# 300 mm FOUP load port

## Who needs it and why
Makers of chip tools need a port for the tool's front wall. It takes a sealed pod of 25 wafers from a hoist or an operator, opens it into the tool's clean space, and reports which slots hold wafers.

## Goals
- 400 ports a year
- Factory cost up to €5,500, with tooling paid back over two years' output
- Pod opened and mapped within 12 s
- Under 70 kg without pod; rolled up to the tool by hand
- On the room side, a moving pod pushes a hand with 150 N at most, in either direction, until the gap is under 4 mm
- If power or air fails, nothing drops and a docked pod stays held
- Air flows from tool to room (3 Pa overpressure), never back

## Must fit
- **Pod (SEMI E47.1, E57):** 9 kg full; first wafer 44 mm above the load plane, pitch 10 mm
- **Pod door (SEMI E62):** 365 × 307 mm, centre 166.5 mm above the load plane; two keys at ±129 mm, turned 90 ± 1° with at least 1.7 N·m
- **Docking:** 70 ± 0.5 mm toward the tool
- **Load plane (SEMI E15.1):** 900 ± 10 mm above the floor; pod centre at most 250 mm from the port's front edge
- **Tool wall (SEMI E63):** ports side by side at 505 mm; six M8 at ±222 mm, heights 140, 700 and 1,345 mm; wall open 420 mm wide from 100 to 1,300 mm high
- **Robot:** nothing more than 100 mm behind the wall face; with the pod open, nothing above 900 mm there
- **Supplies:** 24 V DC, 10 A (15 A for one second); dry air 0.5 MPa; vacuum −60 kPa
- **Surroundings:** cleanroom, 15 to 30 °C, wiped with isopropanol

## Who makes it
We are a mid-sized equipment builder with machining, sheet metal and assembly in house. Regular suppliers do castings, extrusions, mouldings, formed plastics, coatings and circuit boards.

The designer's answer:

**Getting a door out of the way in 100 mm**

The pod stands in the room, its door faces the tool, and the robot wants that door gone. So the port needs a door of its own that grips the pod's door, draws it back and takes it below 900 mm. The pod door is 24 mm thick. A withdrawal of 50 mm leaves its inner face 14 mm behind the wall face, free to sink.

I first consider a door on a leg that tilts about a pivot at the lift, because a pivot is cheaper than a slide. With the pivot at 670 mm, the door's lower edge is 242 mm above it and its upper edge 551 mm. Bringing the lower edge back 40 mm moves the upper edge 40 × 551/242 = 91 mm. With its cover, the latch drive on the door's back already reaches 47 mm behind the wall face when shut, so the top would pass 130 mm. The tilt loses. A straight slide of 50 mm ends at 97 mm.

The lift sinks 360 mm. It stands on the room side, below the wafers, and its arms reach through two slots in the wall plate. A fan draws clean air through those slots and blows it out under the base, so what the rails and screws of the lift and slides shed goes to the room. The latch drive sheds on the tool side, under the door's cover, and its particles must be measured there before release. Round the shut door I leave a 2 mm gap instead of a gasket. Air leaks outward there, and nothing rubs.

**One lift for two jobs**

Mapping needs a light beam that passes every slot. A separate mapper lift would mean a second servo, screw and pair of rails, which the cost target doesn't allow. I put the door slide on top of the lift table and a like slide, turned over, underneath. The mapper is a frame that surrounds the door with 3 mm at each side and above. After the lift has sunk 40 mm, the frame moves forward 50 mm, and two prongs put the beam 8 mm inside the wafers' front edges. The scan runs from 1,194 down to 938 mm, past slots at 1,184 to 944 mm.

The lift carries about 18 kg with a pod door, or 177 N (estimated masses). On a belt with a 25 mm pulley that is 177 × 0.0125 = 2.2 N·m, far beyond a 0.32 N·m servo without a gearbox. A 12 × 4 ball screw needs 177 × 0.004/2π = 0.11 N·m. The motor's 0.32 N·m brake then holds about 500 N, nearly three times the load. At 3,000 rpm the lift runs at 200 mm/s.

Both slides use size 12 rails and a stepper with an 8 × 4 lead screw. The door shuts the pod with 150 N about 390 mm above the table, so its leg must be stiff. I make the leg 32 mm thick with two 32 mm wide uprights. As a 350 mm cantilever it gives 150 × 350³/(3 × 70,000 × 175,000) = 0.2 mm; at 16 mm it would give eight times that. I estimate 0.6 mm for leg, arms and table together, within the 2 mm of overtravel.

**Gripping the pod's door**

Two vacuum cups of 40 mm hold the door with about 70 N each against its 15 N weight. Hollow registration pins feed them. Both keys must turn together, so one carriage pulls a link rod whose rollers run in slotted levers 25 mm from the key axes. A stroke of 50 mm takes the levers from −45° to +45°. A motor for each key would cost more and could get out of step. The motor's 0.22 N·m on a 4 mm lead at about 45 % efficiency gives 155 N. In mid-stroke, the weakest place, each key gets 155/2 × 0.025 = 1.9 N·m. Once turned, the keys' heads lie behind the pod door's skin and carry it even without vacuum.

**Docking without hurting a hand**

The pod sits on three hardened pins, and a hook wedges over the ledge in its base. For the 70 mm travel I compare a third stepper slide with an air cylinder. The stepper can push about 280 N if it meets a hand. A 25 mm cylinder on 0.15 MPa pushes 491 × 0.15 = 74 N and needs no encoder. While docking, it gets the full 0.5 MPa only in the last 2.5 mm, and then holds 245 N. A spring end lock of 330 N covers the door drive's 280 N peak and keeps the pod docked without air. Two stop screws set the stroke.

**A wall that weighs little**

Everything hangs on one plate. In 10 mm aluminium 6061 it weighs about 12 kg. The same plate in steel would weigh 34 kg and take the port to about 82 kg. Steel of equal weight would be 3.4 mm thick and an eighth as stiff. Bars of 12 × 22 mm stiffen the edges, and gussets carry the shelf and the base. Precision-milled plate is flat as bought, so it needs no facing.

At 400 a year most other structural parts are milled or sawn from 6061 and anodised, with jigs but no dies. Sheet brackets and inner covers are laser-cut and bent, and the lower cover is bent from 1.2 mm steel. The upper cover is 472 × 630 mm. An injection mould of that size, spread over 800 ports, would eat into the cost target, so upper and shelf covers are vacuum-formed ABS. That asks for 3° of draft and rounded edges. Only small pieces get closed moulds: the grips, two to a port, and the silicone cups.

I buy rails, screws, motors, cylinders, valves, sensors, the cable chain and castors.

**Putting it together**

The connector panel goes on the plate first, then posts, lower gussets, base and castors, then window frame and lamps. The lift rails follow. The table is built on the bench with both slides, and its arms are passed through the slots. Then come ball screw and servo, the door, the mapper, the dock drive, the electrics on their cover, the dock top and last the outer covers. The door's feet have wide holes, so it can be set to a gauge pod.

**Check against the brief**

- **Load plane:** met; stems and bolt slots give 10 mm each way.
- **Front edge to pod centre:** met, 240 mm.
- **Port pitch:** met; 472 mm wide in 505 mm.
- **Wall opening:** met; the mapper is about 410 mm wide over its screw heads.
- **Behind the wall:** met, but only just, at 97 mm with the door back.
- **Open below 900 mm:** met by calculation. The mapper's fibres, the highest point of the moving parts, lie at about 888 mm with the load plane at 900 mm, and at 898 mm with the port raised the full 10 mm. That is to be measured, because the fibres lie loose between their ties. The ties round the mapper's top bar need their heads at its back, because the 3 mm between bar and door leave no room for them. With the mapper's top bar 7 mm above the door instead of 3 mm they would reach 902 mm. The six fixed beam sensors above and below the window take flush countersunk screws, because button heads on washers would stand 2.65 mm behind the wall face.
- **Docking stroke:** 70 mm, set on the stop screws at assembly; to be tested. Without air the dock can yield 0.5 mm on its end lock, which uses up the tolerance and leaves none for setting. The play between the lock's bolt and collar must therefore be cut.
- **Keys:** 1.9 N·m by calculation, friction in the levers still to be tested. At the ends 0.87 mm of carriage travel makes 1°, and the buffers there have no adjustment, so the angle is to be tested too.
- **Time:** the moves add up to 8.1 s; to be tested with switching and acceleration.
- **Mass:** about 60 kg, estimated; to be weighed.
- **Push on a hand:** met while docking, 74 N. Missed while undocking: I use full pressure there to release the end lock, and the pod comes out with 206 N. The cylinder must be a type whose lock has its own release port, fed with 0.5 MPa through one more valve, whose drillings in the manifold, hose and controller output are still to be worked out. The cylinder can then undock on 0.15 MPa, which on the piston less its 10 mm rod gives (491 − 79) × 0.15 = 62 N.
- **Power or air failure:** brake and end lock hold by calculation, hook and keys by their shape; to be tested.
- **Airflow:** to be tested.
- **Pod and pod door:** pins and keys stand at the standards' places; the fit is to be tested with a gauge pod.
- **Tool bolts:** met; the slots lie at the given places.
- **Air and vacuum:** cylinders and cups are sized for 0.5 MPa and −60 kPa; to be tested.
- **Surroundings:** particles, temperature range and wiping are to be tested; isopropanol can craze acrylic, so the lamp lenses and the reflector tape on the dock are polycarbonate. The pod sensors' range on this tape is to be tested.
- **Current:** 5 + 3 + 0.13 = 8.1 A continuous; the peak, about 12 A, is to be tested.
- **Cost:** not costed. Parts, labour and tooling over 800 ports have to be added up against the €5,500 before release. The shared lift and the formed covers serve it.

One more weakness: the castor stems stand only 206 mm apart front to back under a 1,380 mm port. It must be steadied while it is rolled, until the six bolts hold it. For that it needs removable outriggers, with a reach still to be worked out from the centre of gravity. The rear pair has to come off short of the wall, so from there a second person holds the port until the bolts are in and the front pair can go.

The model that follows doesn't have the lock's release line, its smaller play and the outriggers yet. All three hold up its release.

design.py (build123d, millimetres) builds the pieces and their assembly, and ends with product, the parts list, where each made piece names the folder of its shop programs. Part 1 of 8:

FILE: design.py
"""300 mm FOUP load port. x to the right, y toward the tool, z up; y = 0 is the face that bolts to the tool."""

from collections import namedtuple
from functools import cache
from itertools import accumulate, pairwise
from math import acos, asin, ceil, copysign, cos, degrees, pi, radians, sin, tan

from build123d import *


SIDES = (-1, 1)
X, Y, Z = Vector(1, 0, 0), Vector(0, 1, 0), Vector(0, 0, 1)
PITCH = {2.5: 0.45, 3: 0.5, 4: 0.7, 5: 0.8, 6: 1, 8: 1.25, 10: 1.5}  # ISO 261 coarse
CLEAR = {3: 3.4, 4: 4.5, 5: 5.5, 6: 6.6, 8: 9}  # ISO 273 medium
LOOSE = {3: 3.8, 4: 5}  # holes by which a piece is set
SHEET_HOLE = {4: 5.5, 5: 6.6}  # holes that take up the scatter of bends
CLINCH_HOLE, STANDOFF_HOLE, BOARD_HOLE = 5.4, 4.2, 3.2
PRESS = 0.02  # holes for dowels are reamed so much under to press, and over to slip
SUNK_HEAD = 2.24  # ISO 10642 head, in thread diameters
LEAD_IN = 0.5  # chamfer at the mouth of a bored seat
CORNER_R = 3  # outside corners of milled plates
SEAT_PLAY = 0.2  # round a piece that lies in a milled seat
RELIEF = 2  # groove in which a turned thread ends
POINT = 0.3  # length of a drill's point, in diameters

# ---- Pod seat (SEMI E57, E15.1) and door interface (SEMI E62)
LOAD_Z, LEVELLING = 900, 10  # the castors' stems and the slots for the tool's bolts set it so far up or down
DOCK_STROKE = 70
POD_FACE = 166  # wafer axis to the pod's door face
SEAT_PINS = [(-115, 80), (115, 80), (0, -120)]
SEAT_PIN_D, SEAT_PIN_H, GROOVE_APEX = 12, 13, 14.5
DOOR_RISE = 166.5
KEY_X, KEY_STEM, KEY_NECK, KEY_HEAD, KEY_LEAD_IN = 129, 5, (-0.5, 4.5), (13, 4), 1
KEYS, KEY_TURN = [(s * KEY_X, 0) for s in SIDES], 90
REG_PINS, REG_D, REG_PROUD = [(70, 105), (-70, -105)], 9, 11
DOOR_Y, DOOR_Z = -12, LOAD_Z + DOOR_RISE
POD_Y = DOOR_Y - POD_FACE - DOCK_STROKE

# ---- Upper cover
WIDTH, HEIGHT = 472, 1380
SEAM_Z = 750
COVER_SEAT = -32  # front of the posts, under both covers
UPPER_T, UPPER_DRAFT, COVER_R, SHOULDER_R = 2.2, 3, 6, 12
UPPER_Y = COVER_SEAT - UPPER_T
REVEAL = [(208, SEAM_Z - 10, 0), (202, 884, 8), (210, 896, 8), (210, 1262, 4)]  # right half of the opening
REVEAL_Y, REVEAL_SLOPE, REVEAL_TRIM = -12, 11, (216, 1280)
COVER_SCREW_X, COVER_HOLE = 224, 5
UPPER_SCREWS = [(s * COVER_SCREW_X, z) for s in SIDES for z in (760, 1314)]
LAMPS, LAMP_PITCH, LAMP_Z = 8, 34, 1310
LAMP_W, LAMP_H, LAMP_R, LENS_R = 276, 30, 2, 2.5
LAMP_WINDOW = (LAMP_W + 1, LAMP_H + 1, 3)
LENS, LENS_COLOURS = (32, 26, 3), ["Yellow", "Green", "Grey", "Blue", "Grey", "Grey", "Grey", "Grey"]
POD_SENSORS, POD_SENSOR_D, POD_SENSOR_HOLE = [(s * 152, 1264) for s in SIDES], 12, 15
POD_SENSOR_DIP, POD_SENSOR_ROLL, POD_SENSOR_L, POD_SENSOR_LENS = 70, 15, 14, (-18.5, -3)  # they look down and inward at the dock's reflectors, 400 away, which a pod's opaque base covers
SENSOR_BLOCK, SENSOR_BLOCK_SCREWS = (30, 20.5, 16), [(s * 10, 11.5) for s in SIDES]  # width, depth and upper face

# ---- Shelf cover
SHELF = [(122, -488, 20), (205, -430, 30), (205, 60, 30)]  # right half at the lower rim, before the back is trimmed
SHELF_TOP, SHELF_BACK = 860, -15
SHELF_T, SHELF_DRAFT, SHELF_R = 3, 3, 10
SHELF_OPENING = (-100, 100, -318, 0, 8)  # open to the back, so that the cover slides off forward under the dock top
INFILL, INFILL_PILLARS = (-99.5, 99.5, -136, SHELF_BACK, 2), [(-92, -21), (0, -118), (92, -21)]  # closes the opening behind the dock's stroke
SHELF_SCREW_Z, SHELF_SCREW_IN = 770, 23
LABEL_SEAT, LABEL_SINK, LABEL_SLOPE = (-63, 63, -462, -420, 8), 1, 3
PILLARS = [(s * 125, y) for s in SIDES for y in (-308, -200)]
GRIP_X, GRIP_Y, GRIP_Z = 196.2, -123, 807.5
GRIP_FLANGE, GRIP_MOUTH, GRIP_DEPTH, GRIP_WALL, GRIP_GAP = (124, 57, 2.5), (98, 32), 26, 2, 1.5
GRIP_CORNER, GRIP_SCOOP, GRIP_BLEND, GRIP_DRAFT, GRIP_TAPER = 5, 22, 3, 3, 1
GRIP_WINDOW = (*[size + 2 * GRIP_GAP for size in GRIP_FLANGE[:2]], GRIP_CORNER + GRIP_GAP)
GRIP_RIBS, GRIP_RIB, GRIP_STANDOFF, RIB_TAPER = (-36, 0, 36), (1.4, 46), 9, 0.15
CATCH_X, CATCH, CATCH_BARB, CATCH_NOSE = 55, (1.6, 12), 0.8, 3
GRIP_BRACKET, GRIP_BRACKET_T, GRIP_BRACKET_R = (34, 150, 94.5), 3, 4  # foot, length and height
CATCH_LEDGE = GRIP_STANDOFF + GRIP_BRACKET_T + SEAT_PLAY / 2
BUTTON, BUTTON_D, BUTTON_HOLE, BUTTON_CAP, BUTTON_TRAVEL = (146, -418), 22, 22.5, (19.8, 1), 3  # IEC 60947-5-1

# ---- Lower cover
LOWER_W, LOWER_FRONT, LOWER_R, LOWER_T = 400, -293, 40, 1.2
LOWER_Z = (81, SEAM_Z - 1)
PANEL_W, PANEL_SINK, PANEL_R, FLANGE_R = 226, 6, 2, 4
BADGE_Z, BADGE, BADGE_SINK = 240, (42, 42, 5), 1
LOWER_SCREWS = [(s * COVER_SCREW_X, 112) for s in SIDES]
HANGER_SCREWS = [(s * COVER_SCREW_X, 735.5) for s in SIDES]
SIDE_SCREW_Y, SIDE_SCREW_Z, SIDE_SCREW_PITCH = -135, 145, 26
REST_Y, REST_STUD = (-240, -175), (4, 8)  # unscrewed, the cover stands on the base plate on these flush studs

# ---- Dock top, from the wafer axis in the load plane
DOCK_W, DOCK_FRONT, DOCK_BACK, DOCK_R = 268, -142, 114, 12
DOCK_TOP, DOCK_T = -2, 10
SKIRT_T, SKIRT_LOW, SKIRT_TAIL, SKIRT_TIP, SKIRT_SEAM = 1.2, -34, 143, 2, 0.6
SKIRT_RELIEF, SKIRT_ROOM = (1.5, 3.5), 2.5
SKIRT_FLANGE, SKIRT_TABS, SKIRT_SCREWS = 119, [(-115, -68), (-52, 36)], [(125, y) for y in (-95, -25, 25)]
DRIVER_WAY = 13  # notches over the shelf cover's screws
REFLECTOR, REFLECTORS = (40, 110, 0.5), [(s * 54, 47) for s in SIDES]  # under the pod sensors' beams all through the stroke
FRONT_W, FRONT_SCREWS = 158, [(s * 25, -7.5) for s in SIDES]

# ---- Pod (SEMI E47.1), from the wafer axis in the load plane
POD_PLAN, POD_BLEND = [(62, -168, 90), (169, -112, 14), (171, 120, 0)], 10
POD_FLOOR, POD_ROOF, POD_WALL = 22, 300, 3
POD_RIM, POD_STEPS = (-195, 195, 6, 331, 22), [(12, 118), (3, 134), (0, 158)]  # each step's inset, and where it begins
POD_BAND, POD_BAND_PROUD, POD_BAND_END = (108, 238), 1.2, 202
POD_MOUTH = (-176, 176, 24, 312, 10)
POD_SKIRT, POD_SKIRT_Z, POD_SKIRT_T, POD_SKIRT_LIP = [(65, -173, 90), (173, -114, 20), (188, 125, 0)], (5, 44), 2.5, 3
POD_SKIRT_DIP, POD_CARD_HOLDER = [(-124, 31), (-108, 45)], 52
POD_RIBS, POD_RIB = (-96, -52), (2, 1.5)
POD_BASE, POD_BASE_Z, POD_BASE_POCKET = [(50, -150, 20), (145, -70, 20), (145, 112, 10)], (4, 7, 20), (25, 125, -65, 40)
POD_LEDGE, GROOVE_FROM, GROOVE_PAST = (12, -16, 11, 24), 0.8, 14
POD_FLANGE, POD_TOP, FLANGE_T, FLANGE_FOOT, FLANGE_NECK, FLANGE_CORNER = 142, 340, 7, (10, 14), (112, 104, 94), 8
FLANGE_CONE, FLANGE_NOTCH = 36, 9
HANDLE_AT, HANDLE_D, HANDLE_TILT, HANDLE_RING = (171, 24, 176), 146, 18, (162, 170, 5)
HANDLE_T, HANDLE_RIM, HANDLE_WINDOW, HANDLE_BAR, HANDLE_OUT, HANDLE_BLEND = 4, (7, 6), (60, 27), 13, 35, 22
SLOTS, SLOT_PITCH, FIRST_SLOT, WAFER_D = 25, 10, 44, 300
RACK_SHELF, RACK_T, RACK_X, RACK_POSTS = [(126, -96), (153, -96), (153, 66), (132, 66), (140, 30), (140, -30), (126, -72)], 2.5, (152, 160), ((-96, -10), (50, 66))

# ---- Pod door (SEMI E62), from the middle of its outer face
POD_DOOR, POD_DOOR_T, POD_DOOR_GAP, POD_PLAY = (365, 307, 20), 24, 1, 0.15
POD_GASKET, GASKET_SQUEEZE = (1.5, 5.5, 2.5), 0.5  # its groove, from the rim and deep
BAY, BAY_POCKET, POD_SKIN, KEY_HOLE = (60, 284, 6), (17, 27, -136, 136, 2), 4, (5.3, 14)
MODULE, GEAR_TEETH, GEAR_Y, GEAR_HUB, GEAR_JOURNAL, BACKLASH, PRESSURE_ANGLE = 1, 18, (-18, -11), 24, (6, 3), 0.1, 20
GEAR_R = MODULE * GEAR_TEETH / 2
BOLT_TRAVEL, BOLT_W, BOLT_TONGUE, BOLT_REACH, BOLT_TAIL, BOLT_LEAD_IN = round(GEAR_R * radians(KEY_TURN), 2), 30, (22, 134), 158, 5, 2
CUSHION, CUSHION_Y, CUSHION_TOOTH = (44, 264), (-11, -14, -18), 6

# ---- Castors
BASE_Z, BASE_T = 92, 8
REST_STUDS = [(y, BASE_Z + BASE_T + REST_STUD[0] / 2) for y in REST_Y]
FRONT_CASTORS, FRONT_WHEEL = [(s * 170, -240) for s in SIDES], 65
REAR_CASTORS, REAR_WHEEL = [(s * 180, -34) for s in SIDES], 50
SWIVELS = {"front left": 18, "front right": 18, "rear left": -150, "rear right": 15}
CASTOR_TRAIL, CASTOR_STEM, CASTOR_NUT_H, CASTOR_PIN, CASTOR_PLAY = 20, 10, 5, 8, 0.1
FORK, FORK_SIDE, RACE, FRONT_FLATS = (28, 23), [(-29, 24.5, 5), (-13, 24.5, 5), (10, 66), (10, 71), (-12, 71)], (34, 69, 71.5, 74), 19
HOOD_W, HOOD_BOSS, REAR_FLATS = 18, (17, 20, 52), 13
FRONT_STEM_Z, REAR_STEM_Z, STEM_TOP = BASE_Z - CASTOR_NUT_H - LEVELLING, 58, BASE_Z + BASE_T + LEVELLING

# ---- Port plate and what stands on it, as (x, z)
PLATE_W, PLATE_T, PLATE_Z, PLATE_R = 465, 10, (83, 1376), 10
PLATE_Y = -PLATE_T
WALL_OPENING, WALL_LAND = 420, 12  # the tool's wall is open so wide from z 100 to 1300, and all that reaches behind y = 0 passes inside
TOOL_BOLTS = [(s * (WALL_OPENING / 2 + WALL_LAND), z) for s in SIDES for z in (140, 700, 1345)]  # M8 to the tool wall (SEMI E63)
DOOR_W, DOOR_H, DOOR_R, DOOR_GAP = 380, 309, 24, 2
FRAME_W, FRAME_H, FRAME_R, FRAME_T, FRAME_SINK = 408, 357, 8, 4, 2.5
FRAME_SCREW_Z = 162
FRAME_TOP_SCREWS = [(s * 90, FRAME_SCREW_Z) for s in SIDES]
FRAME_SCREWS = {6: [(s * 182, -FRAME_SCREW_Z) for s in SIDES], 4: [(s * 158, -FRAME_SCREW_Z) for s in SIDES] + FRAME_TOP_SCREWS}
APRON, APRON_T, APRON_SCREWS = (200, 848, 887.5), 1, [(s * 166, 863) for s in SIDES]
BEAM_X, BEAM, BEAM_HOLE = (-75, 0, 75), (10, 16, 3.5), 11  # all three beams pass between the mapper's prongs
LEAD_SLOT_Z, LEAD_SLOT = (838, 1263), (14, 3.5)  # the beam heads' leads come through the plate here
POST, POST_R = (12, PLATE_Y - COVER_SEAT), 2
POSTS = {"Post": ((722, 1324), range(780, 1291, 170)), "Lower post": ((162, 678), range(190, 651, 230))}  # ends and screws, between the tool's bolts
GUSSET_X, GUSSET_T, GUSSET = 165, 12, (200, 130)
GUSSET_HEEL, GUSSET_TOE, GUSSET_R, GUSSET_WINDOW = 28, 25, 6, [(-26, 26, 9), (-26, 108, 9), (-160, 26, 9)]
GUSSET_BACK, GUSSET_FOOT = (20, 110), [GRIP_Y - PLATE_Y + k * 60 for k in (1, 0, -1)]
GUSSET_FEET = [(s * GUSSET_X, PLATE_Y + y) for s in SIDES for y in GUSSET_FOOT]
BASE_HALF, BASE_FRONT, BASE_R, BASE_NOTCH, SERVO_WAY = LOWER_W / 2 - 3, LOWER_FRONT + 12, 35, (42, -238), (-24, 24, -32, 24, 6)
ARM_SLOT = (101, 133, 240, 748, 7)
COVER_BRACKET, COVER_BRACKET_T, COVER_BRACKET_R, BRACKET_HOLES = (26, 50, 55), 3, 4, [(-19, s * 15) for s in SIDES]  # foot, length and height
BRACKET_NUTS = [(s * SIDE_SCREW_PITCH / 2, SIDE_SCREW_Z - BASE_Z - BASE_T) for s in SIDES]
LAMP_SCREWS, LAMP_SPACER, BOARD_T = [(s * 144, 0) for s in SIDES], 8, 1.6
LAMP_DEPTH, LAMP_EAR, LAMP_EAR_L, LENS_LEDGE = 14.8, 4.4, 12, 2
SOCKETS_AT, SOCKET_PANEL, SOCKET_WINDOW, SOCKET_T, SOCKET_SINK = (95, 160), (112, 104), (82, 88, 7), 2, 6  # sunk, so that no socket reaches the bolting face
SOCKET_SCREWS = [(a * 50, b * 44) for a in SIDES for b in SIDES]
DSUBS = {25: (30, 47, 41.3), 9: (5, 25, 19.3)}  # pins: height on the panel, screw spacing, rear shell (IEC 60807-3)
DSUB_PLAY, DSUB_OPENING, DSUB_HOLE, SCREWLOCK = 1.2, (11.4, 1.5), 3.1, (4.75, 5, 6)
INLETS, PANEL_HOLE = [*[(x, -25) for x in (-28, 0, 28)], (-28, 5)], 12.3  # 24 V, air, vacuum, robot interlock
PLATE_EARTH = (90, 224)

# ---- Parts that every small axis uses
RAIL, RAIL_HOLES, RAIL_SEAT = (12, 8, 170), range(-75, 76, 25), (6, 4.5)  # size 12 miniature guide
GUIDE, GUIDE_THREAD, GUIDE_HOLES = (27, 13, 35), (3, 3.5), [(a * 10, b * 7.5) for a in SIDES for b in SIDES]
GUIDE_H = GUIDE[1]
STOP_D, STOP_H = 15, 20
OVERTRAVEL = 2  # the stops of the shut door and of the lift stand so far past the taught places
SENSOR_HOLES, SENSOR_FOOT, SENSOR_BEAM = [(s * 9.5, 0) for s in SIDES], 3, 11
FLAG_T, FLAG_W, FLAG_FOOT, FLAG_BLADE, FLAG_HOLES, FLAG_OFF = 1, 8, 25, 17, [(13, 0), (21, 0)], 8
LEAD_D, LEAD, NUT_SEAT, NUT_BORE, NUT_BOSS = 8, 4, 8, 10.5, 24
NUT_HOLES = [(s * 8, 0) for s in SIDES]
DATUM_PIN, DATUM_PROUD = (3, 8), 2.4  # a master rail is pushed against these dowels
RAIL_DATUMS = [(-(RAIL[0] + DATUM_PIN[0]) / 2, s * 62.5) for s in SIDES]

# ---- Lift; heights on the table are from its middle plane
LIFT_Z, LIFT_STROKE, MAP_SPEED = 670, 360, 150
LIFT_RAIL_X, LIFT_RAIL_Z, LIFT_RAIL, LIFT_RAIL_HOLES, LIFT_RAIL_SEAT = 60, 490, (15, 15, 500), range(-240, 241, 60), (7.5, 6)
LIFT_DATUMS = [(-(LIFT_RAIL[0] + DATUM_PIN[0]) / 2, y) for y in (-210, -30, 210)]
LIFT_GUIDE, LIFT_GUIDE_THREAD, LIFT_GUIDE_HOLES, LIFT_GUIDE_Z = (34, 28, 61), (4, 5), [(a * 13, b * 13) for a in SIDES for b in SIDES], 34
LIFT_BASE_Y, LIFT_BASE_T, LIFT_BASE_W, LIFT_BASE_H = PLATE_Y - LIFT_GUIDE[1], 12, 36, 128
LIFT_RIB_T, LIFT_RIB_SLOPE = 14, [(-54, -26), (-16, -60)]
TABLE_W, TABLE_Y, TABLE_T = 240, (-222, LIFT_BASE_Y - LIFT_BASE_T), 16
TABLE_TOP = TABLE_T / 2
TABLE_SCREW_Y = (-60, -82)
LIFT_STOP, LIFT_STOP_SCREWS, LIFT_PAD_T = (30, 10), [(s * 8, 0) for s in SIDES], 5
NIPPLE_H, NIPPLE_WAY = 23, 8  # a block's grease nipple enters a hole in the stop
LIFT_RANGE = (-OVERTRAVEL, LIFT_STROKE + OVERTRAVEL)
LIFT_STOPS = [(s * LIFT_RAIL_X, LIFT_Z - drop - v * (LIFT_BASE_H / 2 + LIFT_PAD_T + LIFT_STOP[1] / 2)) for drop, v in zip(LIFT_RANGE, SIDES) for s in SIDES]
BALL_Y, BALL_D, BALL_LEAD, BALL_Z = -70, 12, 4, (280, 738)
BALL_NUT_D, BALL_FLANGE_T, BALL_NUT_HOLES = 24, 10, [(a * 16 * cos(radians(30)), b * 16 * sin(radians(30))) for a in SIDES for b in SIDES]
SERVO_Z, SERVO_PILOT, HOUSING_W, HOUSING_WINDOW, CAP_T = 216, 30, 44, 16, 5
SERVO_HOLES = [(s * 23 * cos(radians(45)), s * 23 * sin(radians(45))) for s in SIDES]
CAP_HOLES = [(a * 16, b * 16) for a in SIDES for b in SIDES]
HOUSING_SCREWS, HOUSING_DOWELS, HOUSING_DOWEL = [(s * 12, z) for s in SIDES for z in (14, 50)], [(s * 14, 32) for s in SIDES], (5, 16)
TOP_T, TOP_NOSE, TOP_SCREWS = 12, (19, -17, 10), [(s * 12, 1) for s in SIDES]
COUPLING_Z, COUPLING, COUPLING_BORES, SHAFT_FLAT = 14, (25, 26, 10), (8, 6), 0.5  # outside, length and hub; both bores and shafts have a flat
COUPLING_SLIT, COUPLING_SCREWS = (1, 8), [(8, -4, z) for z in (4, 22)]
GUARD_Z, GUARD_H, GUARD_T, GUARDED, GUARD_SCREWS = 27, 38, 1, (26, 30, 6.5), [(s * 17, 0) for s in SIDES]
B608, B686 = (8, 12.5, 22, 7), (6, 8.2, 13, 5)  # bore, inner ring, outside, width
SHOULDER_608, SHOULDER_686 = 19, 11  # bores of the shoulders that take the outer rings
SHOULDER_T, SCREW_SOCKET = 2, (4, 4)  # a key in the screw's top end holds it while its nut is tightened
LOCK_NUT_Z = -2 * B608[3]  # the fixed end is a matched pair of 708, of the 608's size: nut and cap clamp its rings face to face, and its preload is ground in

# ---- Cable chain; it stands, with its bend on top
CHAIN_X, CHAIN_Y, CHAIN_SPAN = 141, -140, 125
CHAIN, CHAIN_INSIDE, LINK_PITCH, LINK_PIN, LINK_BAR, LINK_PLAY = (30, 22), (25, 18), 26, 6, 9, 0.1
STRAIGHT_LINKS, BENT_LINKS, LINK_CAMBER = 7, 6, 1  # with the lift up; a link goes so many degrees past straight and past its bend
LINKS, LINK_SWING = STRAIGHT_LINKS + BENT_LINKS, 180 / BENT_LINKS
CHAIN_R = LINK_PITCH / 2 / sin(radians(LINK_SWING / 2))
CHAIN_END_T, CHAIN_END_L, CHAIN_HOLES = 5, 20, [(s * 7, 0) for s in SIDES]
COMB_X, COMB_TOOTH = (-11, 0, 11), [(2.5, 0), (2.5, 12), (4, 12), (4, 15)]
ANCHOR, ANCHOR_SCREWS = (25, 30), [(0, 0), (0, 15)]
ANCHOR_Y, ANCHOR_Z = CHAIN_Y + CHAIN_SPAN / 2, LIFT_Z - STRAIGHT_LINKS * LINK_PITCH
CHAIN_END_Y, CHAIN_BRACKET_Y, CHAIN_BRACKET_W = CHAIN_Y - CHAIN_SPAN / 2, (-148, -172), 16

# ---- Door slide, on the table; the mapper slide is the same, turned over
SLIDE_STROKE, ARM_X, ARM_T, ARM_H, DOOR_ARM_H = 50, 110, 12, 40, 50
SLIDE_RAIL_Y, SLIDE_GUIDE_Y = -135, (-195, -125)
ARM_Z, ARM_Y, ARM_PAD, ARM_PAD_Y, ARM_BLEND = TABLE_TOP + GUIDE_H, (-212, 4), 9, -108, 7
ARM_END_Z, DOOR_ARM_END_Z, YOKE_SCREW_Z = (10, 30), (10, 40), (17, 32)
YOKE_Y, YOKE_Z, YOKE_KEEL, SLIDE_AXIS_Z = -152, (16, 31, 59), 53, 36
SLIDE_RANGES = {"door": (-OVERTRAVEL, SLIDE_STROKE), "mapper": (0, SLIDE_STROKE)}
SLIDE_STOPS = {name: [(44, YOKE_Y + run + s * (NUT_SEAT + STOP_D) / 2) for run, s in zip(runs, SIDES)] for name, runs in SLIDE_RANGES.items()}
SLIDE_FLAG_X = -64
STEPPER_Y, STEPPER_HOLES = -176, [(a * 15.5, b * 15.5) for a in SIDES for b in SIDES]  # NEMA 17
STEPPER_PILOT, STEPPER_FEET, MOTOR_BRACKET, MOTOR_BRACKET_T, BRACKET_T = 22, [(28, -14), (-28, -34)], (42, 70, 50), 2.5, 2

# ---- Port door, from the middle of its face
DOOR_T, DOOR_SKIN, DOOR_CHAMFER, LEG_T, LEG_W = 16, 5, 1.5, 32, 238  # leg, arms and table together give 0.6 while the door presses the pod shut with 150 N
DOOR_LAND, DOOR_RELIEF = (363, 301, 19), 3  # only this land meets the pod, on its door; round it the face stays clear of the shell's rim through the overtravel
LEG_SCREWS = [(x, z) for x in (-ARM_X, 0, ARM_X) for z in (-145, -129)]
LEG_Z, LEG_R, LEG_WINDOW = (LIFT_Z + ARM_Z - DOOR_Z, -120), 5, (-87, 87, -350, -156, 11)
LEG_FOOT_HOLE, LEG_WASHER = 9, (6.4, 17, 3)  # here the door is set to a gauge pod on the dock, 1.5 each way
DOOR_POCKETS = [(-160, -80, 50, 140), (-44, 38, 50, 140), (102, 160, 50, 140), (-160, -102, -112, -35), (-38, 160, -112, -35)]
CUP_D, CUP_RECESS, CUP_SINK, CUP_PROUD, CUP_LIP, CUP_FOOT, CUP_SQUEEZE = 40, 44, 6, 1.5, 0.6, (24, 2), 0.3
REG_COLLAR, REG_FLANGE, REG_CROSS_Z, POCKET_R, KEY_COLLAR = 12, (16, 1.5), -1.2, 10, 8
REG_SEAT, REG_TAIL, REG_THREAD, REG_PORT, REG_PASSAGES = 10, 6, (8, 1, 9), (5, 5), (2.5, 1.5)
KEY_SEAT, KEY_BLOCK, KEY_BLOCK_T, KEY_BLOCK_HOLES = (18, 10), (24, 42, 4), 8, [(0, s * 15) for s in SIDES]
KEY_FLANGE = (15, 1)
LEVER_RISE, LEVER_BOSS, LEVER_T, CROSS_PIN, DRIVE_PIN = 25, 4, 8, 2.5, 5
LEVER, LEVER_SLOT = (52, 16, 5), 12
ROLLER, ROLLER_FLANGE, BUSH_PLAY = (8, 9), (12, 1.5), 0.04
LATCH_STROKE = round(2 * LEVER_RISE * tan(radians(KEY_TURN / 2)), 2)
LATCH_PAD, LATCH_PAD_T, LINK_T, LINK_W, LINK_SCREWS = (35, -28, 19), 9, 6, 12, [(s * 18, 0) for s in SIDES]
LATCH_STOPS = [(s * (LATCH_PAD[0] + (LATCH_STROKE + STOP_D) / 2), 3) for s in SIDES]
LATCH_AXIS_Y, LATCH_SCREW_Z, BELT_SPAN, LATCH_SPAN = 18, 64, 45, 108
LATCH_BLOCK_T, LATCH_BLOCK_H, LATCH_BLOCK_RIM, DRIVE_PLATE_Z, END_BLOCK_Z = 10, 35, 6, (-12, 59), (-12, 12)
LATCH_MOTOR_HOLES, LATCH_PILOT, PULLEY_D, PULLEY_TEETH, PULLEY_X = [(s * 13, 0) for s in SIDES], 12, 18.3, 20, -68
DOOR_COVER, DOOR_COVER_T, DOOR_SPACER = (180, -118, 145), 1.2, 40
DOOR_SPACERS, DOOR_INLET_X, DOOR_INLET = [(s * 169, z) for s in SIDES for z in (-106, 133)], -135, (16, 17)
DOOR_EARTH = (-168, -60)

# ---- Mapper frame
MAPPER_Y, MAPPER_X, MAPPER_Z = ARM_Y[1] + SLIDE_STROKE, DOOR_W / 2 + 3, 1234  # the top bar passes 3 above the door, so that its fibres sink below 900 with the port raised
BAR_T, UPRIGHT, TOP_BAR_H = 10, 20, 20  # bars and uprights are flush in front, and keep 4 from the port plate
LOW_BAR_Z = LIFT_Z - ARM_Z - ARM_H / 2
LOW_BAR_SCREWS, TOP_BAR_SCREWS = (-12, 12), (-5, 5)
FINGER_X = 110  # the prongs pass any wafer that stands out too little to break the middle window beam
FINGER, FINGER_FOOT, FINGER_EYE, FINGER_SCREWS = (10, 46, 8), (13, -12), 40, [(s * 8, 0) for s in SIDES]
MAP_FROM, MAP_TO = (MAPPER_Z - LOAD_Z - FIRST_SLOT - k * SLOT_PITCH for k in (SLOTS, -0.6))  # the lift's drop while the beam scans; rising, it stands 5 before the wafers, and finds any that the door would strike
AMPLIFIER_SCREWS, MAPPER_EARTH = [(s * 25, 0) for s in SIDES], (-130, -10)

# ---- Dock drive
DOCK_BASE_Z, DOCK_BASE_T, DOCK_BASE_IN = 762, 10, 6
DOCK_RAIL_X, DOCK_RAIL_Y, DOCK_GUIDE_Y = 60, -226, (-291, -231)
CARRIAGE, CARRIAGE_T = (98, -314, -196), 9
CARRIAGE_Z = DOCK_BASE_Z + GUIDE_H
CARRIAGE_NOTCH = (24, -276, 6.5)  # takes the floating joint and the lug
DOCK_STOP_X, DOCK_STOP, DOCK_STOP_GAP = -45, (36, 12, 25), 10  # a screw in each block sets its end of the stroke
DOCK_STOP_HOLES, STOP_SCREW, STOP_SCREW_HEAD = [(s * 12, DOCK_STOP_GAP + DOCK_STOP[1] / 2) for s in SIDES], (6, 25), (9, 6)
STOP_SCREW_Z = GUIDE_H + CARRIAGE_T / 2
DOCK_FLAG = (CARRIAGE[0] + FLAG_OFF, CARRIAGE[2] - 6)
DOCK_FLAG_W, DOCK_FLAG_SET, DOCK_TRIP = 12, 3, 2.5  # the flag shades each sensor in the last 2.5 of the stroke, a gap too narrow for a finger
DOCK_LEG_X, DOCK_LEG_Y, DOCK_LEG, DOCK_LEG_SCREW = 80, -261, (10, 100), 38
DOCK_LEG_H = LOAD_Z + DOCK_TOP - DOCK_T - CARRIAGE_Z - CARRIAGE_T
DOCK_LEG_WINDOW = (54, DOCK_LEG_H - 44, 10)
DOCK_LEG_SCREWS = [(a * DOCK_LEG_X, DOCK_LEG_Y + b * DOCK_LEG_SCREW) for a in SIDES for b in SIDES]
DOCK_DOWEL, DOCK_DOWEL_PROUD, DOCK_LEG_SEAT = (6, 16), 6, (10, 5.2)  # the dock plate has a hole for one riser's dowel and a slot for the other's
LUG_W, LUG_T, LUG_LAP, LUG_LAP_T, LUG_SCREWS = 34, 12, 16, 9, [(s * 10, 9) for s in SIDES]
DOCK_CYLINDER = dict(bore=25, stroke=75, size=(50, 32, 130), head=34, rod=10, thread=(8, 16), screw=5, holes=[(s * 19, z) for s in SIDES for z in (-12, -104)])
ROD_OUT, DOCK_SPARE, DOCK_AXIS = 3, 4.5, DOCK_CYLINDER["size"][1] / 2  # a rod that is drawn in stands out 3; the dock's stops keep its piston off both ends
LOCK_Z, LOCK_TRAVEL, LOCK_BOLT, LOCK_PISTON, LOCK_BOSS = -28, 3, (6, 8.5), (12, 19, 23), (18, 26)  # the cylinder's end lock: diameters, and distances from the axis
LOCK_COLLAR, LOCK_WAY = (16, 10, 13, 17), 20  # the collar's diameter, and its back, land and ramp from the piston: locked, the dock yields 0.5
JOINT_L, JOINT_CASE, JOINT_DISC, JOINT_THREAD, JOINT_FLOAT, ROD_NUT = 32, (22, 8, 24), (16, 15, 20), 10, 0.5, (13, 4)  # floating joint
JOINT_Y = CARRIAGE_NOTCH[1] - LUG_T - JOINT_L
DOCK_CYLINDER_Y = JOINT_Y + JOINT_THREAD - DOCK_CYLINDER["thread"][1] - ROD_OUT - DOCK_SPARE
BLOCK_W, BLOCK_L, BLOCK_H, BLOCK_HOLES = 25, 24, 16, [(s * 7, 16) for s in SIDES]
PILLAR_FLATS, PILLAR_H, PILLAR_STUD, PILLAR_THREAD = 10, SHELF_TOP - SHELF_T - DOCK_BASE_Z, (5, 10), (4, 10)
HAND_HOLES, HAND_HOLE_D, CAP_SQUEEZE = [(55, y) for y in (-365, -455)], 40, 0.6  # the dock's throttles are set from under the shelf

# ---- Main switch and circuit breaker, in a well in the shelf's left side; from the foot of the well's back
WELL_AT, WELL_WINDOW, WELL_RISE = (-166, -359), (100, 70, 6), GRIP_Z - DOCK_BASE_Z
SWITCH_PLATE, SWITCH_PLATE_HOLES = (55, 88, 29, 24), [(-15, s * 23.5) for s in SIDES]  # half length, height, wings and foot
SWITCH_Y, SWITCH_FLANGE, SWITCH_BODY, SWITCH_HOLES = 14, (60, 4), (40, 45), [(a * 24, b * 24) for a in SIDES for b in SIDES]
SWITCH_BAR, SWITCH_HUB, SWITCH_TURN, SWITCH_POLES = (5, -18, 27, 24), 24, 90, [(s * 8, 0) for s in SIDES]  # half width, tail, nose and top of the handle
PADLOCK_AT, PADLOCK_D, SWITCH_EAR = (21, 15), 6.5, (14, 28, 4)
BREAKER_Y, BREAKER, BREAKER_TABS, BREAKER_TRIP = -37, (20, 14, 34), [(s * 6, 0) for s in SIDES], 4
BREAKER_CAP, TAB, SWITCH_WAY, SWITCH_WAY_D = (10, 12), (0.8, 6.3, 9), (32, -24), 16

# ---- Clamp and plungers, from the wafer axis in the load plane
DOCK_UNDER = DOCK_TOP - DOCK_T
HOOK_PIVOT, HOOK_SWING, HOOK_LEAN, HOOK_T = (11, -28), 65, 10, 5.8  # open, the hook lies under the load plane; shut, its tail leans toward the cylinder
HOOK_HUB, HOOK_TAIL_W, HOOK_BLEND, HOOK_SLOT = 16, 9, 5, (-4.5, 4.5, -40, 3.5, 3)
HOOK_BUSH, HOOK_ROLLER, HOOK_ROLLER_FLANGE = (6, 8, 5), (6, 4), (8, 1)
HOOK_BEAK = [(-5, 0), (4, 0), (-1, 34.4, 1.5), (13, 34.4, 0.5), (13, 38), (8, 40), (-9, 40, 3)]  # wedges over a pod's ledge (SEMI E47.1)
CLAMP_LANDS = 20.3  # so far along the stroke the beak meets the ledge at 11 degrees, too flat to be pulled open, and presses it down with about 130 N
CLEVIS_PIN, CLEVIS_W, CLEVIS_L, CLEVIS_GAP, CLEVIS_NECK = (4, 14), 15, 16, (8.2, 8), 4.5
CLEVIS_CHEEK, CLEVIS_PLAY = (6.5, -7.5, 13), 0.1  # half length, bottom and top of the cheeks, in whose slots the hook's rollers rise
CLAMP_CYLINDER = dict(bore=16, stroke=25, size=(32, 20, 55), head=14, rod=6, thread=(5, 8), screw=4, holes=[(s * 12, -27) for s in SIDES])
HOOK_TAIL = CLAMP_CYLINDER["stroke"] / (sin(radians(HOOK_SWING - HOOK_LEAN)) + sin(radians(HOOK_LEAN)))
CLEVIS_AT = (HOOK_PIVOT[0] + HOOK_TAIL * sin(radians(HOOK_SWING - HOOK_LEAN)), HOOK_PIVOT[1] - HOOK_TAIL)  # when the beak lands, the pin is on the rod's axis
CLAMP_Y = CLEVIS_AT[0] - CLEVIS_L - CLAMP_CYLINDER["stroke"] - ROD_OUT
CLAMP_PLATE, CLAMP_PLATE_X = [(-60, DOCK_UNDER), (-60, -72, 3), (-22, -72, 3), (22, -37, 3), (22, DOCK_UNDER)], (10, 20)
CLAMP_SCREWS, PIVOT_BOSS, PIVOT_X = [(sum(CLAMP_PLATE_X) / 2, y) for y in (-50, -10)], 14, 3
PLUNGERS, PLUNGER_TRAVEL, HOLDER_SCREWS = [(-105, 35), (105, 35), (0, -85)], (-1, 3), [(s * 10.5, 0) for s in SIDES]
SEAT_EARTH = (38, -55)  # the pod's charge drains through the pins, which sit in bare seats, to this screw
SPRING, SPRING_SEAT = dict(wire=0.5, outer=7, active_coils=6, free_length=15, fitted_length=9), -20
PLUNGER_COLLAR, PLUNGER_STEM, PLUNGER_ENDS, COLLAR_Z = (9, 2), 3, (-30.5, 4), SPRING_SEAT + SPRING["fitted_length"]
HOLDER_W, HOLDER_T, HOLDER_FRONT, HOLDER_WALL, HOLDER_DROP = 30, 10, -7, 6, 21
PIN_SPIGOT, PIN_THREAD, PIN_ROOT, PIN_CROWN_Z, PIN_BEARS, PIN_TIP, PIN_FLANGE, PLUNGER_BORE = (8, 5.5), (4, 9), 0.5, 8, 3.75, 2, 16, 5

# ---- Drive cover and the electrics on it, as (x, z)
DRIVE_W, DRIVE_Y, DRIVE_Z, DRIVE_T, DRIVE_FLANGE = 348, -230, (112, 748), 1.5, 18
DRIVE_SCREWS = [(s * 186, z) for s in SIDES for z in (190, 430, 670)]
DRIVE_SILL = (160, BASE_Z + BASE_T + 1)  # the front wall and the hatches close the bay down to the base plate
HATCH, HATCH_OPENING = (-226, -42, DRIVE_SILL[1], 622), (-205, -63, 200, 610, 10)  # for grease, sensors and motors, with the wiring in place
HATCH_SCREWS = [(y, z) for y in (-215, -53) for z in (245, 605)]
CONTROLLER_AT, CONTROLLER, STANDOFF_H = (0, 590), (200, 150), 10
CONTROLLER_HOLES = [(x, s * 69) for x in (-94, 0, 94) for s in SIDES]
FAN_AT, FAN_T, FAN_HOLES = (0, 175), 25, [(a * 35.75, b * 35.75) for a in SIDES for b in SIDES]
FAN_SLOTS, FAN_SLOT_W, FAN_SLOT_PITCH = (36, 58, 70, 74, 74, 70, 58, 36), 6.5, 9
DUCT, DUCT_FOOT, DUCT_SCREWS = (44, -282, -232, 217), (62, -276, -242), [(s * 55, -262) for s in SIDES]  # half width, front, back and top
UNITS = {"Servo drive": (-95, 420, 56), "Regulator": (75, 285, 24), "Vacuum switch": (135, 385, 13)}  # x, z, half the screw spacing
UNIT_FOOT = 4
EARTH_WASHER_T, EARTH_LUG_T, GROMMET_D = 0.8, 0.8, 32
COVER_EARTHS = {"cover lug": (-90, 215, 0), "chain lug": (144, 495, 180), "dock lug": (26, 722, -110)}  # each with the turn of its ring
GROMMETS = {"servo": (-120, 140), "panel": (66, 140), "air": (110, 135), "chain": (146, 180)}
SERVO_SOCKETS = {"encoder": (-36, -1, 16), "motor": (-6, -1, 34), "supply": (32, -1, 20), "control": (23, 1, 20)}  # x, edge, width
SERVO_SOCKET_Y, SERVO_SOCKET_Z = 46, 16
REGULATOR_PORT, SWITCH_PORT = (16, 22), (28, 10)  # from the middle, and height
GAUGE_PORT, PRESSURE_SWITCH = (0, 0, 36), (28, 13)
FITTING_MOUTH, UNION_ENDS = (17, 0, 8), (-18, 14)

# ---- Terminals on a 35 x 7.5 rail (IEC 60715), from the middle of its back; y is up, z toward the front
DIN_AT, DIN_RAIL, DIN_WEB, DIN_T, DIN_HOLES = (-59, 290), (35, 7.5, 92), 27, 1, [(s * 40, 0) for s in SIDES]
WAYS = {"chassis earth": "Earth", "frame earth": "Earth", "earth": "Earth", **{f"{load} {pole}": kind for pole, kind in (("fuse", "Fuse"), ("0 V", "Through")) for load in ("servo", "board", "fan")}}
WAY_PITCH, WAY_H, WAY_MOUTH, WAY_SCREW_Y, WAY_BARB = 6.2, 40, (24, 16), 16, 0.6
JUMPER_Y, JUMPER_BLADE, JUMPER_WAYS = -9.5, (2.4, 1, 14), 3
FUSES, FUSE, FUSE_BLADE = {"servo": 7.5, "board": 4, "fan": 2}, (3.8, 10.9, 8.8), (0.8, 2.8, 7.5)  # amps; mini blade fuses (ISO 8820-3)
AMPS = {"servo": 5, "board": 3, "fan": 0.13}  # the most that each takes without end

# ---- Valve manifold, from the middle of its back; y is up, z toward the front
MANIFOLD_AT, MANIFOLD, MANIFOLD_HOLES = (64, 412), (94, 50, 30), [(s * 41, s * 19) for s in SIDES]
VALVE_X, REDUCER_X, REDUCER = {"dock": -6, "clamp": 11, "vacuum": 28, "pressure": -23}, -37, (12, 30)
# Each port, in pitches from the middle of its valve, and the level of the gallery that it goes down to: supply 0, outlets 1 and -1, exhausts 2 and -2.
# The pressure valve feeds the dock valve from its port 0: with the reducer's 0.15 MPa from 1, or with the line's 0.5 MPa from -1.
VALVE_PORTS = {"dock": {-2: 24, -1: 7, 0: 24, 1: 17, 2: 24}, "clamp": {-2: 24, -1: 7, 0: 15, 1: 17, 2: 24}, "vacuum": {0: 15, 1: 17, 2: 24}, "pressure": {-1: 15, 0: 24, 1: 7}}
PORT_PITCH, PORT_D, PORT_SEAL, PORT_RECESS = 6, 2.5, (3, 1), (5, 0.8)  # the O-rings are squeezed by a fifth
OUTLET_D, GALLERY_PAST, PORT_THREAD, END_THREAD, FITTING_STUD = 3.3, 1.5, (5, 5), 6, 3.5  # the long galleries, from the ends, are wider
STRAIGHT_FITTING, CHECK_VALVE = {4: (8, 14), 6: (10, 15)}, (12, 24)  # hose: outside and height
VALVE, VALVE_HOLES, PILOT, PILOT_SOCKET = (15, 48, 14), [(s * 5, s * 18) for s in SIDES], (26, 18), (0, -50, 12)
VALVE_THREAD, SPOOL_D, SPOOL_NECK, SPOOL_L, SPOOL_LAND, SPOOL_STROKE = (3, 7), 5, 2.5, 37, 1.6, 5
CENTRE_LANDS = 4.7  # in the middle, the dock's spool shuts the supply and vents both outlets

# ---- Junction boards, and what holds the wiring
SPACER_H, TIE_BASE, SADDLE, SADDLE_FLOOR = 5, (13, 3.5), (6.5, 8, 5), 1.5
TIE_SLOT, TIE_BRIDGE = (2.5, 6), 5
BOARD_R, LAMP_BOARD = 2, (LAMP_W + 48, LAMP_H + 22)
SENSOR_BOARD, SENSOR_BOARD_HOLES = (60, 34), [(-14, 0), (25, 0)]
LIFT_BOARD, LIFT_BOARD_HOLES = (140, 64), [(x, y) for x in (-40, 50) for y in (-14, 18)]
DOOR_BOARD, DOOR_BOARD_HOLES = (44, 44), [(0, s * 17) for s in SIDES]
BASE_BOARD_AT, DOCK_BOARD_AT, LIFT_BOARD_AT, DOOR_BOARD_AT = (0, -68), (40, 80), (-25, -142), (-70, -62)
TRAY, TRAY_T, TRAY_DROP = [(x, y, 4) for x, y in ((-164, -99), (-164, -160), (-100, -222), (100, -222), (120, -180), (120, -99))], 2, 80  # hangs under the lift table
TRAY_SPACERS, TABLE_WAY = [(s * x, y) for s in SIDES for x, y in ((88, -215), (45, -181))], (-78, -54, -212, -190, 7)
TRAY_EARTHS = {"table lug": (68, -207, -90), "mapper feed lug": (-112, -160, 0)}
ARM_SADDLES, RISER_SADDLE, DECK_SADDLE = [(-135, 16), (-75, 16)], (39, 60), (150, -205)
DECK_WAY, DECK_VENT = (120, 166, -280, -232, 10), (45, 130, -102, -30, 10)
# Ties through pairs of slots: their place on the sheet, and the bundle's angle to its first axis
TRAY_TIES = {"chain tail": (106, -168, 150), "hose in": (40, -107, 0), "hose out": (-55, -107, 0), "door fixed": (-155, -125, 90), "mapper fixed": (-138, -150, 90)}
FRONT_TIES = {"servo": (-120, 260, 90), "lift low": (-160, 355, 90), "lift high": (-160, 500, 90), "base": (-110, 715, 150),
              "data": (0, 355, 90), "data high": (-5, 450, 90), "supply": (-22, 400, 90), "fan": (-4, 290, 90),
              "air": (118, 225, 90), "chain low": (155, 295, 90), "chain middle": (162, 440, 90), "chain high": (162, 510, 90),
              "chain top": (162, 570, 90), "dock low": (132, 520, 90), "dock middle": (132, 650, 90), "dock high": (140, 715, 90), "board top": (80, 692, 0),
              "feed": (-14, 236, 0), "vacuum": (122, 305, 90), "coils": (8, 400, 90)}
SIDE_TIES = {"lamps back": (-85, 715, 15), "lamps front": (-185, 680, 20)}  # on the drive cover's left wall
# Self-adhesive tie bases
PLATE_TIES = {"lamps top": (-210, 1276, 90), "emitter left": (-68, 802, 115), "emitter middle": (0, 812, 90), "emitter right": (68, 802, 65),
              **{f"lift {k}": (-32, z, 90) for k, z in enumerate((640, 520, 400, 288, 190), 1)},
              **{f"main {k}": (SWITCH_WAY[0], z, 90) for k, z in enumerate(range(225, 706, 120), 1)}}
FORK_TIES = {"panel low": (60, 202, 118), "panel": (30, 245, 130)}  # on the drive cover
FLOOR_TIES = {"floor right": (72, -135, 80), "floor front": (66, -170, 80), "floor left": (-90, -110, 60)}
DECK_TIES = {"cylinder": (148, -312, 90), "throttles": (80, -409, 0), "dock rail": (83, -170, 90), "dock sensors": (68, -112, 100), "base back": (-142, -125, 90), "base front": (-142, -205, 90), "button lead": (165, -362, 90)}
SWITCH_TIES = {"main back": (-25, -20, 0), "main middle": (-108, -135, 90), "main front": (-108, -255, 90), "main switch": (-98, -345, 110)}
DOCK_TIES = {"seat front": (62, -45, 90), "seat back": (66, 30, 90), "seat left": (-45, 72, 30), "reeds": (-28, 25, 90)}  # under the dock plate
TABLE_TIE = (-88, -177)
DOOR_TIES = {"door inlet": (DOOR_INLET_X, -140, 90), "cup low": (107, -26, 90), "cup high": (107, 43, 90), "latch low": (93, -26, 90), "latch high": (93, 58, 90)}
POCKET_TIES = {"cup middle": (35, -95, 10), "latch middle": (35, -68, 10)}
LEG_TIES = {"leg low": -305, "leg high": -215}  # on the leg's left side


# ======== Connections: the net on each pin of each socket. Sensors are NPN, and pull their line to 0 V.
def sensor_pins(net):
    return ["+24V", net, "GND"]


def windings(axis):
    return [f"{axis}_{end}" for end in ("A1", "A2", "B2", "B1")]


def encoder_pins(axis):
    return ["+5V", f"{axis}_ENC_A", f"{axis}_ENC_B", "GND"]


LAMP_NETS, PORT_NETS = [f"LAMP{k + 1}" for k in range(LAMPS)], [f"IN{k + 1}" for k in range(6)]
WINDOW_NETS = ["POD_LEFT", "BEAM_LEFT", "BEAM_MIDDLE", "BEAM_RIGHT", "POD_RIGHT"]
LIFT_NETS, TRAVEL_NETS, LATCH_NETS = ["LIFT_UP", "LIFT_DOWN"], ["UNDOCKED", "DOCKED"], ["LATCHED", "UNLATCHED"]
SEAT_NETS = ["SEAT_LEFT", "SEAT_RIGHT", "SEAT_FRONT", "UNCLAMPED", "CLAMPED"]
SLIDE_NETS = {"DOOR": ["DOOR_SHUT", "DOOR_OPEN"], "MAPPER": ["MAPPER_IN", "MAPPER_BACK"]}
CARRIED_NETS = [*SLIDE_NETS["DOOR"], *SLIDE_NETS["MAPPER"], *LATCH_NETS, "WAFER"]
ENCODER_NETS = [net for axis in ("DOOR", "MAPPER", "LATCH") for net in encoder_pins(axis)[1:3]]
COILS = {"dock": ["SOL_DOCK", "SOL_UNDOCK"], "clamp": ["SOL_CLAMP", "SOL_UNCLAMP"], "vacuum": ["SOL_VACUUM"], "pressure": ["SOL_HOLD"]}
VALVE_NETS = [net for nets in COILS.values() for net in nets]
LATCH_LEADS = ["LATCH_M1", "LATCH_M2"]
E84_OUT = {"L_REQ": 1, "U_REQ": 2, "READY": 4, "HO_AVBL": 7, "ES": 8}  # pins of the passive side's D-sub 25 (SEMI E84)
E84_IN = {"VALID": 14, "CS_0": 15, "CS_1": 16, "TR_REQ": 18, "BUSY": 19, "COMPT": 20, "CONT": 21}
E84 = {**E84_OUT, **E84_IN, "E84_24V": 23, "GND": 24, "E84_COM": 25}
RS232 = {"RS232_TX": 2, "RS232_RX": 3, "GND": 5}  # pins of the D-sub 9, as DCE (TIA-574)
INTERLOCK = {"ROBOT_CLEAR": 1, "MAY_ENTER": 2, "GND": 3, "MAY_ENTER_COM": 4}  # a contact of the retracted robot joins 1 and 3; the open port joins 2 and 4
LAMP_PINS = ["GND", *WINDOW_NETS, *LAMP_NETS, "+24V"]
CHAIN_PINS = ["+24V", *CARRIED_NETS, "GND", "+5V", *ENCODER_NETS]
DOOR_PINS = [*LATCH_LEADS, *encoder_pins("LATCH"), *LATCH_NETS, "+24V", "GND"]

SOCKETS = {  # reference: family, edge of the board, place along that edge, nets from pin 1 on
    "Controller board": {
        "J1": ("MSTB", "bottom", -45, ["VIN", "GND"]),
        "J2": ("PH", "bottom", -72, ["STEP+", "STEP-", "DIR-", "DIR+", "SERVO_ON", "SERVO_ALARM", "GND"]),
        "J3": ("PHD", "bottom", -18, [*E84, None, None, None]),
        "J4": ("XH", "bottom", 25, [*RS232]),
        "J5": ("PH", "bottom", 47, [*VALVE_NETS, *["+24V"] * len(COILS)]),
        "J6": ("PH", "right", -52, sensor_pins("VACUUM")),
        "J7": ("PHD", "right", -25, CHAIN_PINS),
        "J8": ("XH", "right", 12, windings("MAPPER")),
        "J9": ("XH", "right", 45, windings("DOOR") + LATCH_LEADS),
        "J10": ("PH", "top", 40, ["BUTTON", "GND"]),
        "J11": ("PH", "top", 20, ["+24V", *SEAT_NETS, None, "GND"]),
        "J12": ("PH", "top", -25, ["+24V", *TRAVEL_NETS, "GND"]),
        "J13": ("PH", "left", 22, LAMP_PINS),
        "J14": ("PH", "left", -15, sensor_pins(LIFT_NETS[0])),
        "J15": ("PH", "left", -30, sensor_pins(LIFT_NETS[1])),
        "J16": ("PH", "bottom", 11, [*INTERLOCK]),
        "J17": ("PH", "bottom", 70, sensor_pins("AIR_OK"))},
    "Lamp board": {
        "J1": ("PH", "left", 0, LAMP_PINS),
        **{f"J{k}": ("PH", "bottom", x, sensor_pins(net)) for k, (x, net) in enumerate(zip((-108, *BEAM_X, 108), WINDOW_NETS), 2)}},
    "Sensor board": {
        "J7": ("PH", "left", 0, ["+24V", *PORT_NETS, "GND"]),
        **{f"J{k + 1}": ("PH", ("top", "bottom")[k // 3], 12 * (k % 3) - 8, sensor_pins(net)) for k, net in enumerate(PORT_NETS)}},
    "Lift board": {
        "J1": ("PHD", "right", 19, CHAIN_PINS),
        "J2": ("XH", "right", -1, windings("DOOR") + LATCH_LEADS),
        "J3": ("XH", "right", -19, windings("MAPPER")),
        "J4": ("PHD", "top", -56, DOOR_PINS),
        "J5": ("PH", "left", 12, sensor_pins("WAFER")),
        "J6": ("PH", "bottom", -56, sensor_pins("DOOR_OPEN")),
        "J7": ("PH", "bottom", -45, sensor_pins("DOOR_SHUT")),
        "J8": ("PH", "bottom", -33, encoder_pins("DOOR")),
        "J9": ("XH", "bottom", -6, windings("DOOR")),
        "J10": ("XH", "bottom", 10, windings("MAPPER")),
        "J11": ("PH", "bottom", 24, encoder_pins("MAPPER")),
        "J12": ("PH", "bottom", 36, sensor_pins("MAPPER_IN")),
        "J13": ("PH", "bottom", 47, sensor_pins("MAPPER_BACK"))},
    "Door board": {
        "J1": ("PHD", "right", 0, DOOR_PINS),
        "J2": ("PH", "left", -11, LATCH_LEADS + encoder_pins("LATCH")),
        "J3": ("PH", "left", 3, sensor_pins("UNLATCHED")),
        "J4": ("PH", "left", 14, sensor_pins("LATCHED"))},
}


# ======== Features. Each works on the part that is being built.
CUT = Mode.SUBTRACT


def at(point, way=Z, x=None):
    """A place whose z points along way."""
    return Plane(origin=point, x_dir=x or (Y if abs(Vector(way).X) > 0.99 else X - Vector(way) * Vector(way).X), z_dir=way).location


def on_x(points, x):
    return [(x, y, z) for y, z in points]


def on_y(points, y):
    return [(x, y, z) for x, z in points]


def on_z(points, z):
    return [(x, y, z) for x, y in points]


def both(half):
    """A right half and its mirror image, as one run of corners."""
    return [*half, *[(-c[0], *c[1:]) for c in reversed(half)]]


def rect(u0, u1, v0, v1, r=0):
    return [(u0, v0, r), (u1, v0, r), (u1, v1, r), (u0, v1, r)]


def shifted(corners, du, dv):
    return [(c[0] + du, c[1] + dv, *c[2:]) for c in corners]


def centred(w, h, r=0):
    return rect(-w / 2, w / 2, -h / 2, h / 2, r)


def inset(corners, d, closed=True):
    """The same run of corners, d to its left."""
    out, n = [], len(corners)
    for k, c in enumerate(corners):
        p = Vector(*c[:2])
        a, b = p - Vector(*corners[k - 1][:2]), Vector(*corners[(k + 1) % n][:2]) - p
        if not closed:
            a, b = (b if k == 0 else a), (a if k == n - 1 else b)
        a, b = a.normalized(), b.normalized()
        q = p + Z.cross(a + b) * (d / (1 + a.dot(b)))
        r = c[2] if len(c) > 2 else 0
        out.append((q.X, q.Y, r and r - (d if a.cross(b).Z > 0 else -d)))
    return out


def bent(corners, t):
    """The section of a bent sheet that lies to the left of a run of corners."""
    return [*corners, *reversed(inset(corners, t, closed=False))]


def outline(corners):
    """A sketch through corners (u, v) or (u, v, radius)."""
    with BuildSketch() as sketch:
        Polygon(*[c[:2] for c in corners], align=None)
        for c in corners:
            if len(c) > 2 and c[2]:
                fillet(sketch.vertices().sort_by_distance(c[:2])[0], c[2])
    return sketch.sketch


def across(axis, level):
    """The plane across an axis; it takes (y, z), (x, z) or (x, y)."""
    return Plane.YZ.offset(level) if axis == X else Plane.XZ.offset(-level) if axis == Y else Plane.XY.offset(level)


def prism(axis, corners, start, end, mode=Mode.ADD):
    extrude(across(axis, start) * outline(corners), amount=end - start, dir=axis, mode=mode)


def taper(axis, first, start, second, end, mode=Mode.ADD):
    loft([across(axis, start) * outline(first), across(axis, end) * outline(second)], ruled=True, mode=mode)


def block(x0, x1, y0, y1, z0, z1, mode=Mode.ADD):
    with Locations(((x0 + x1) / 2, (y0 + y1) / 2, (z0 + z1) / 2)):
        Box(abs(x1 - x0), abs(y1 - y0), abs(z1 - z0), mode=mode)


def turned(profile, mode=Mode.ADD):
    """Revolves corners (r, z) about z."""
    revolve(Plane.XZ * outline(profile), Axis.Z, mode=mode)


def hexagon(flats, z0, z1):
    with BuildSketch(Plane.XY.offset(z0)) as sketch:
        RegularPolygon(flats / 2, 6, major_radius=False)
    extrude(sketch.sketch, amount=z1 - z0)


def rod(points, way, d, length, mode=Mode.ADD):
    with Locations(*[at(p, way) for p in points]):
        Cylinder(d / 2, length, align=(Align.CENTER, Align.CENTER, Align.MIN), mode=mode)


def drill(points, way, d, depth):
    rod(points, way, d, depth, CUT)
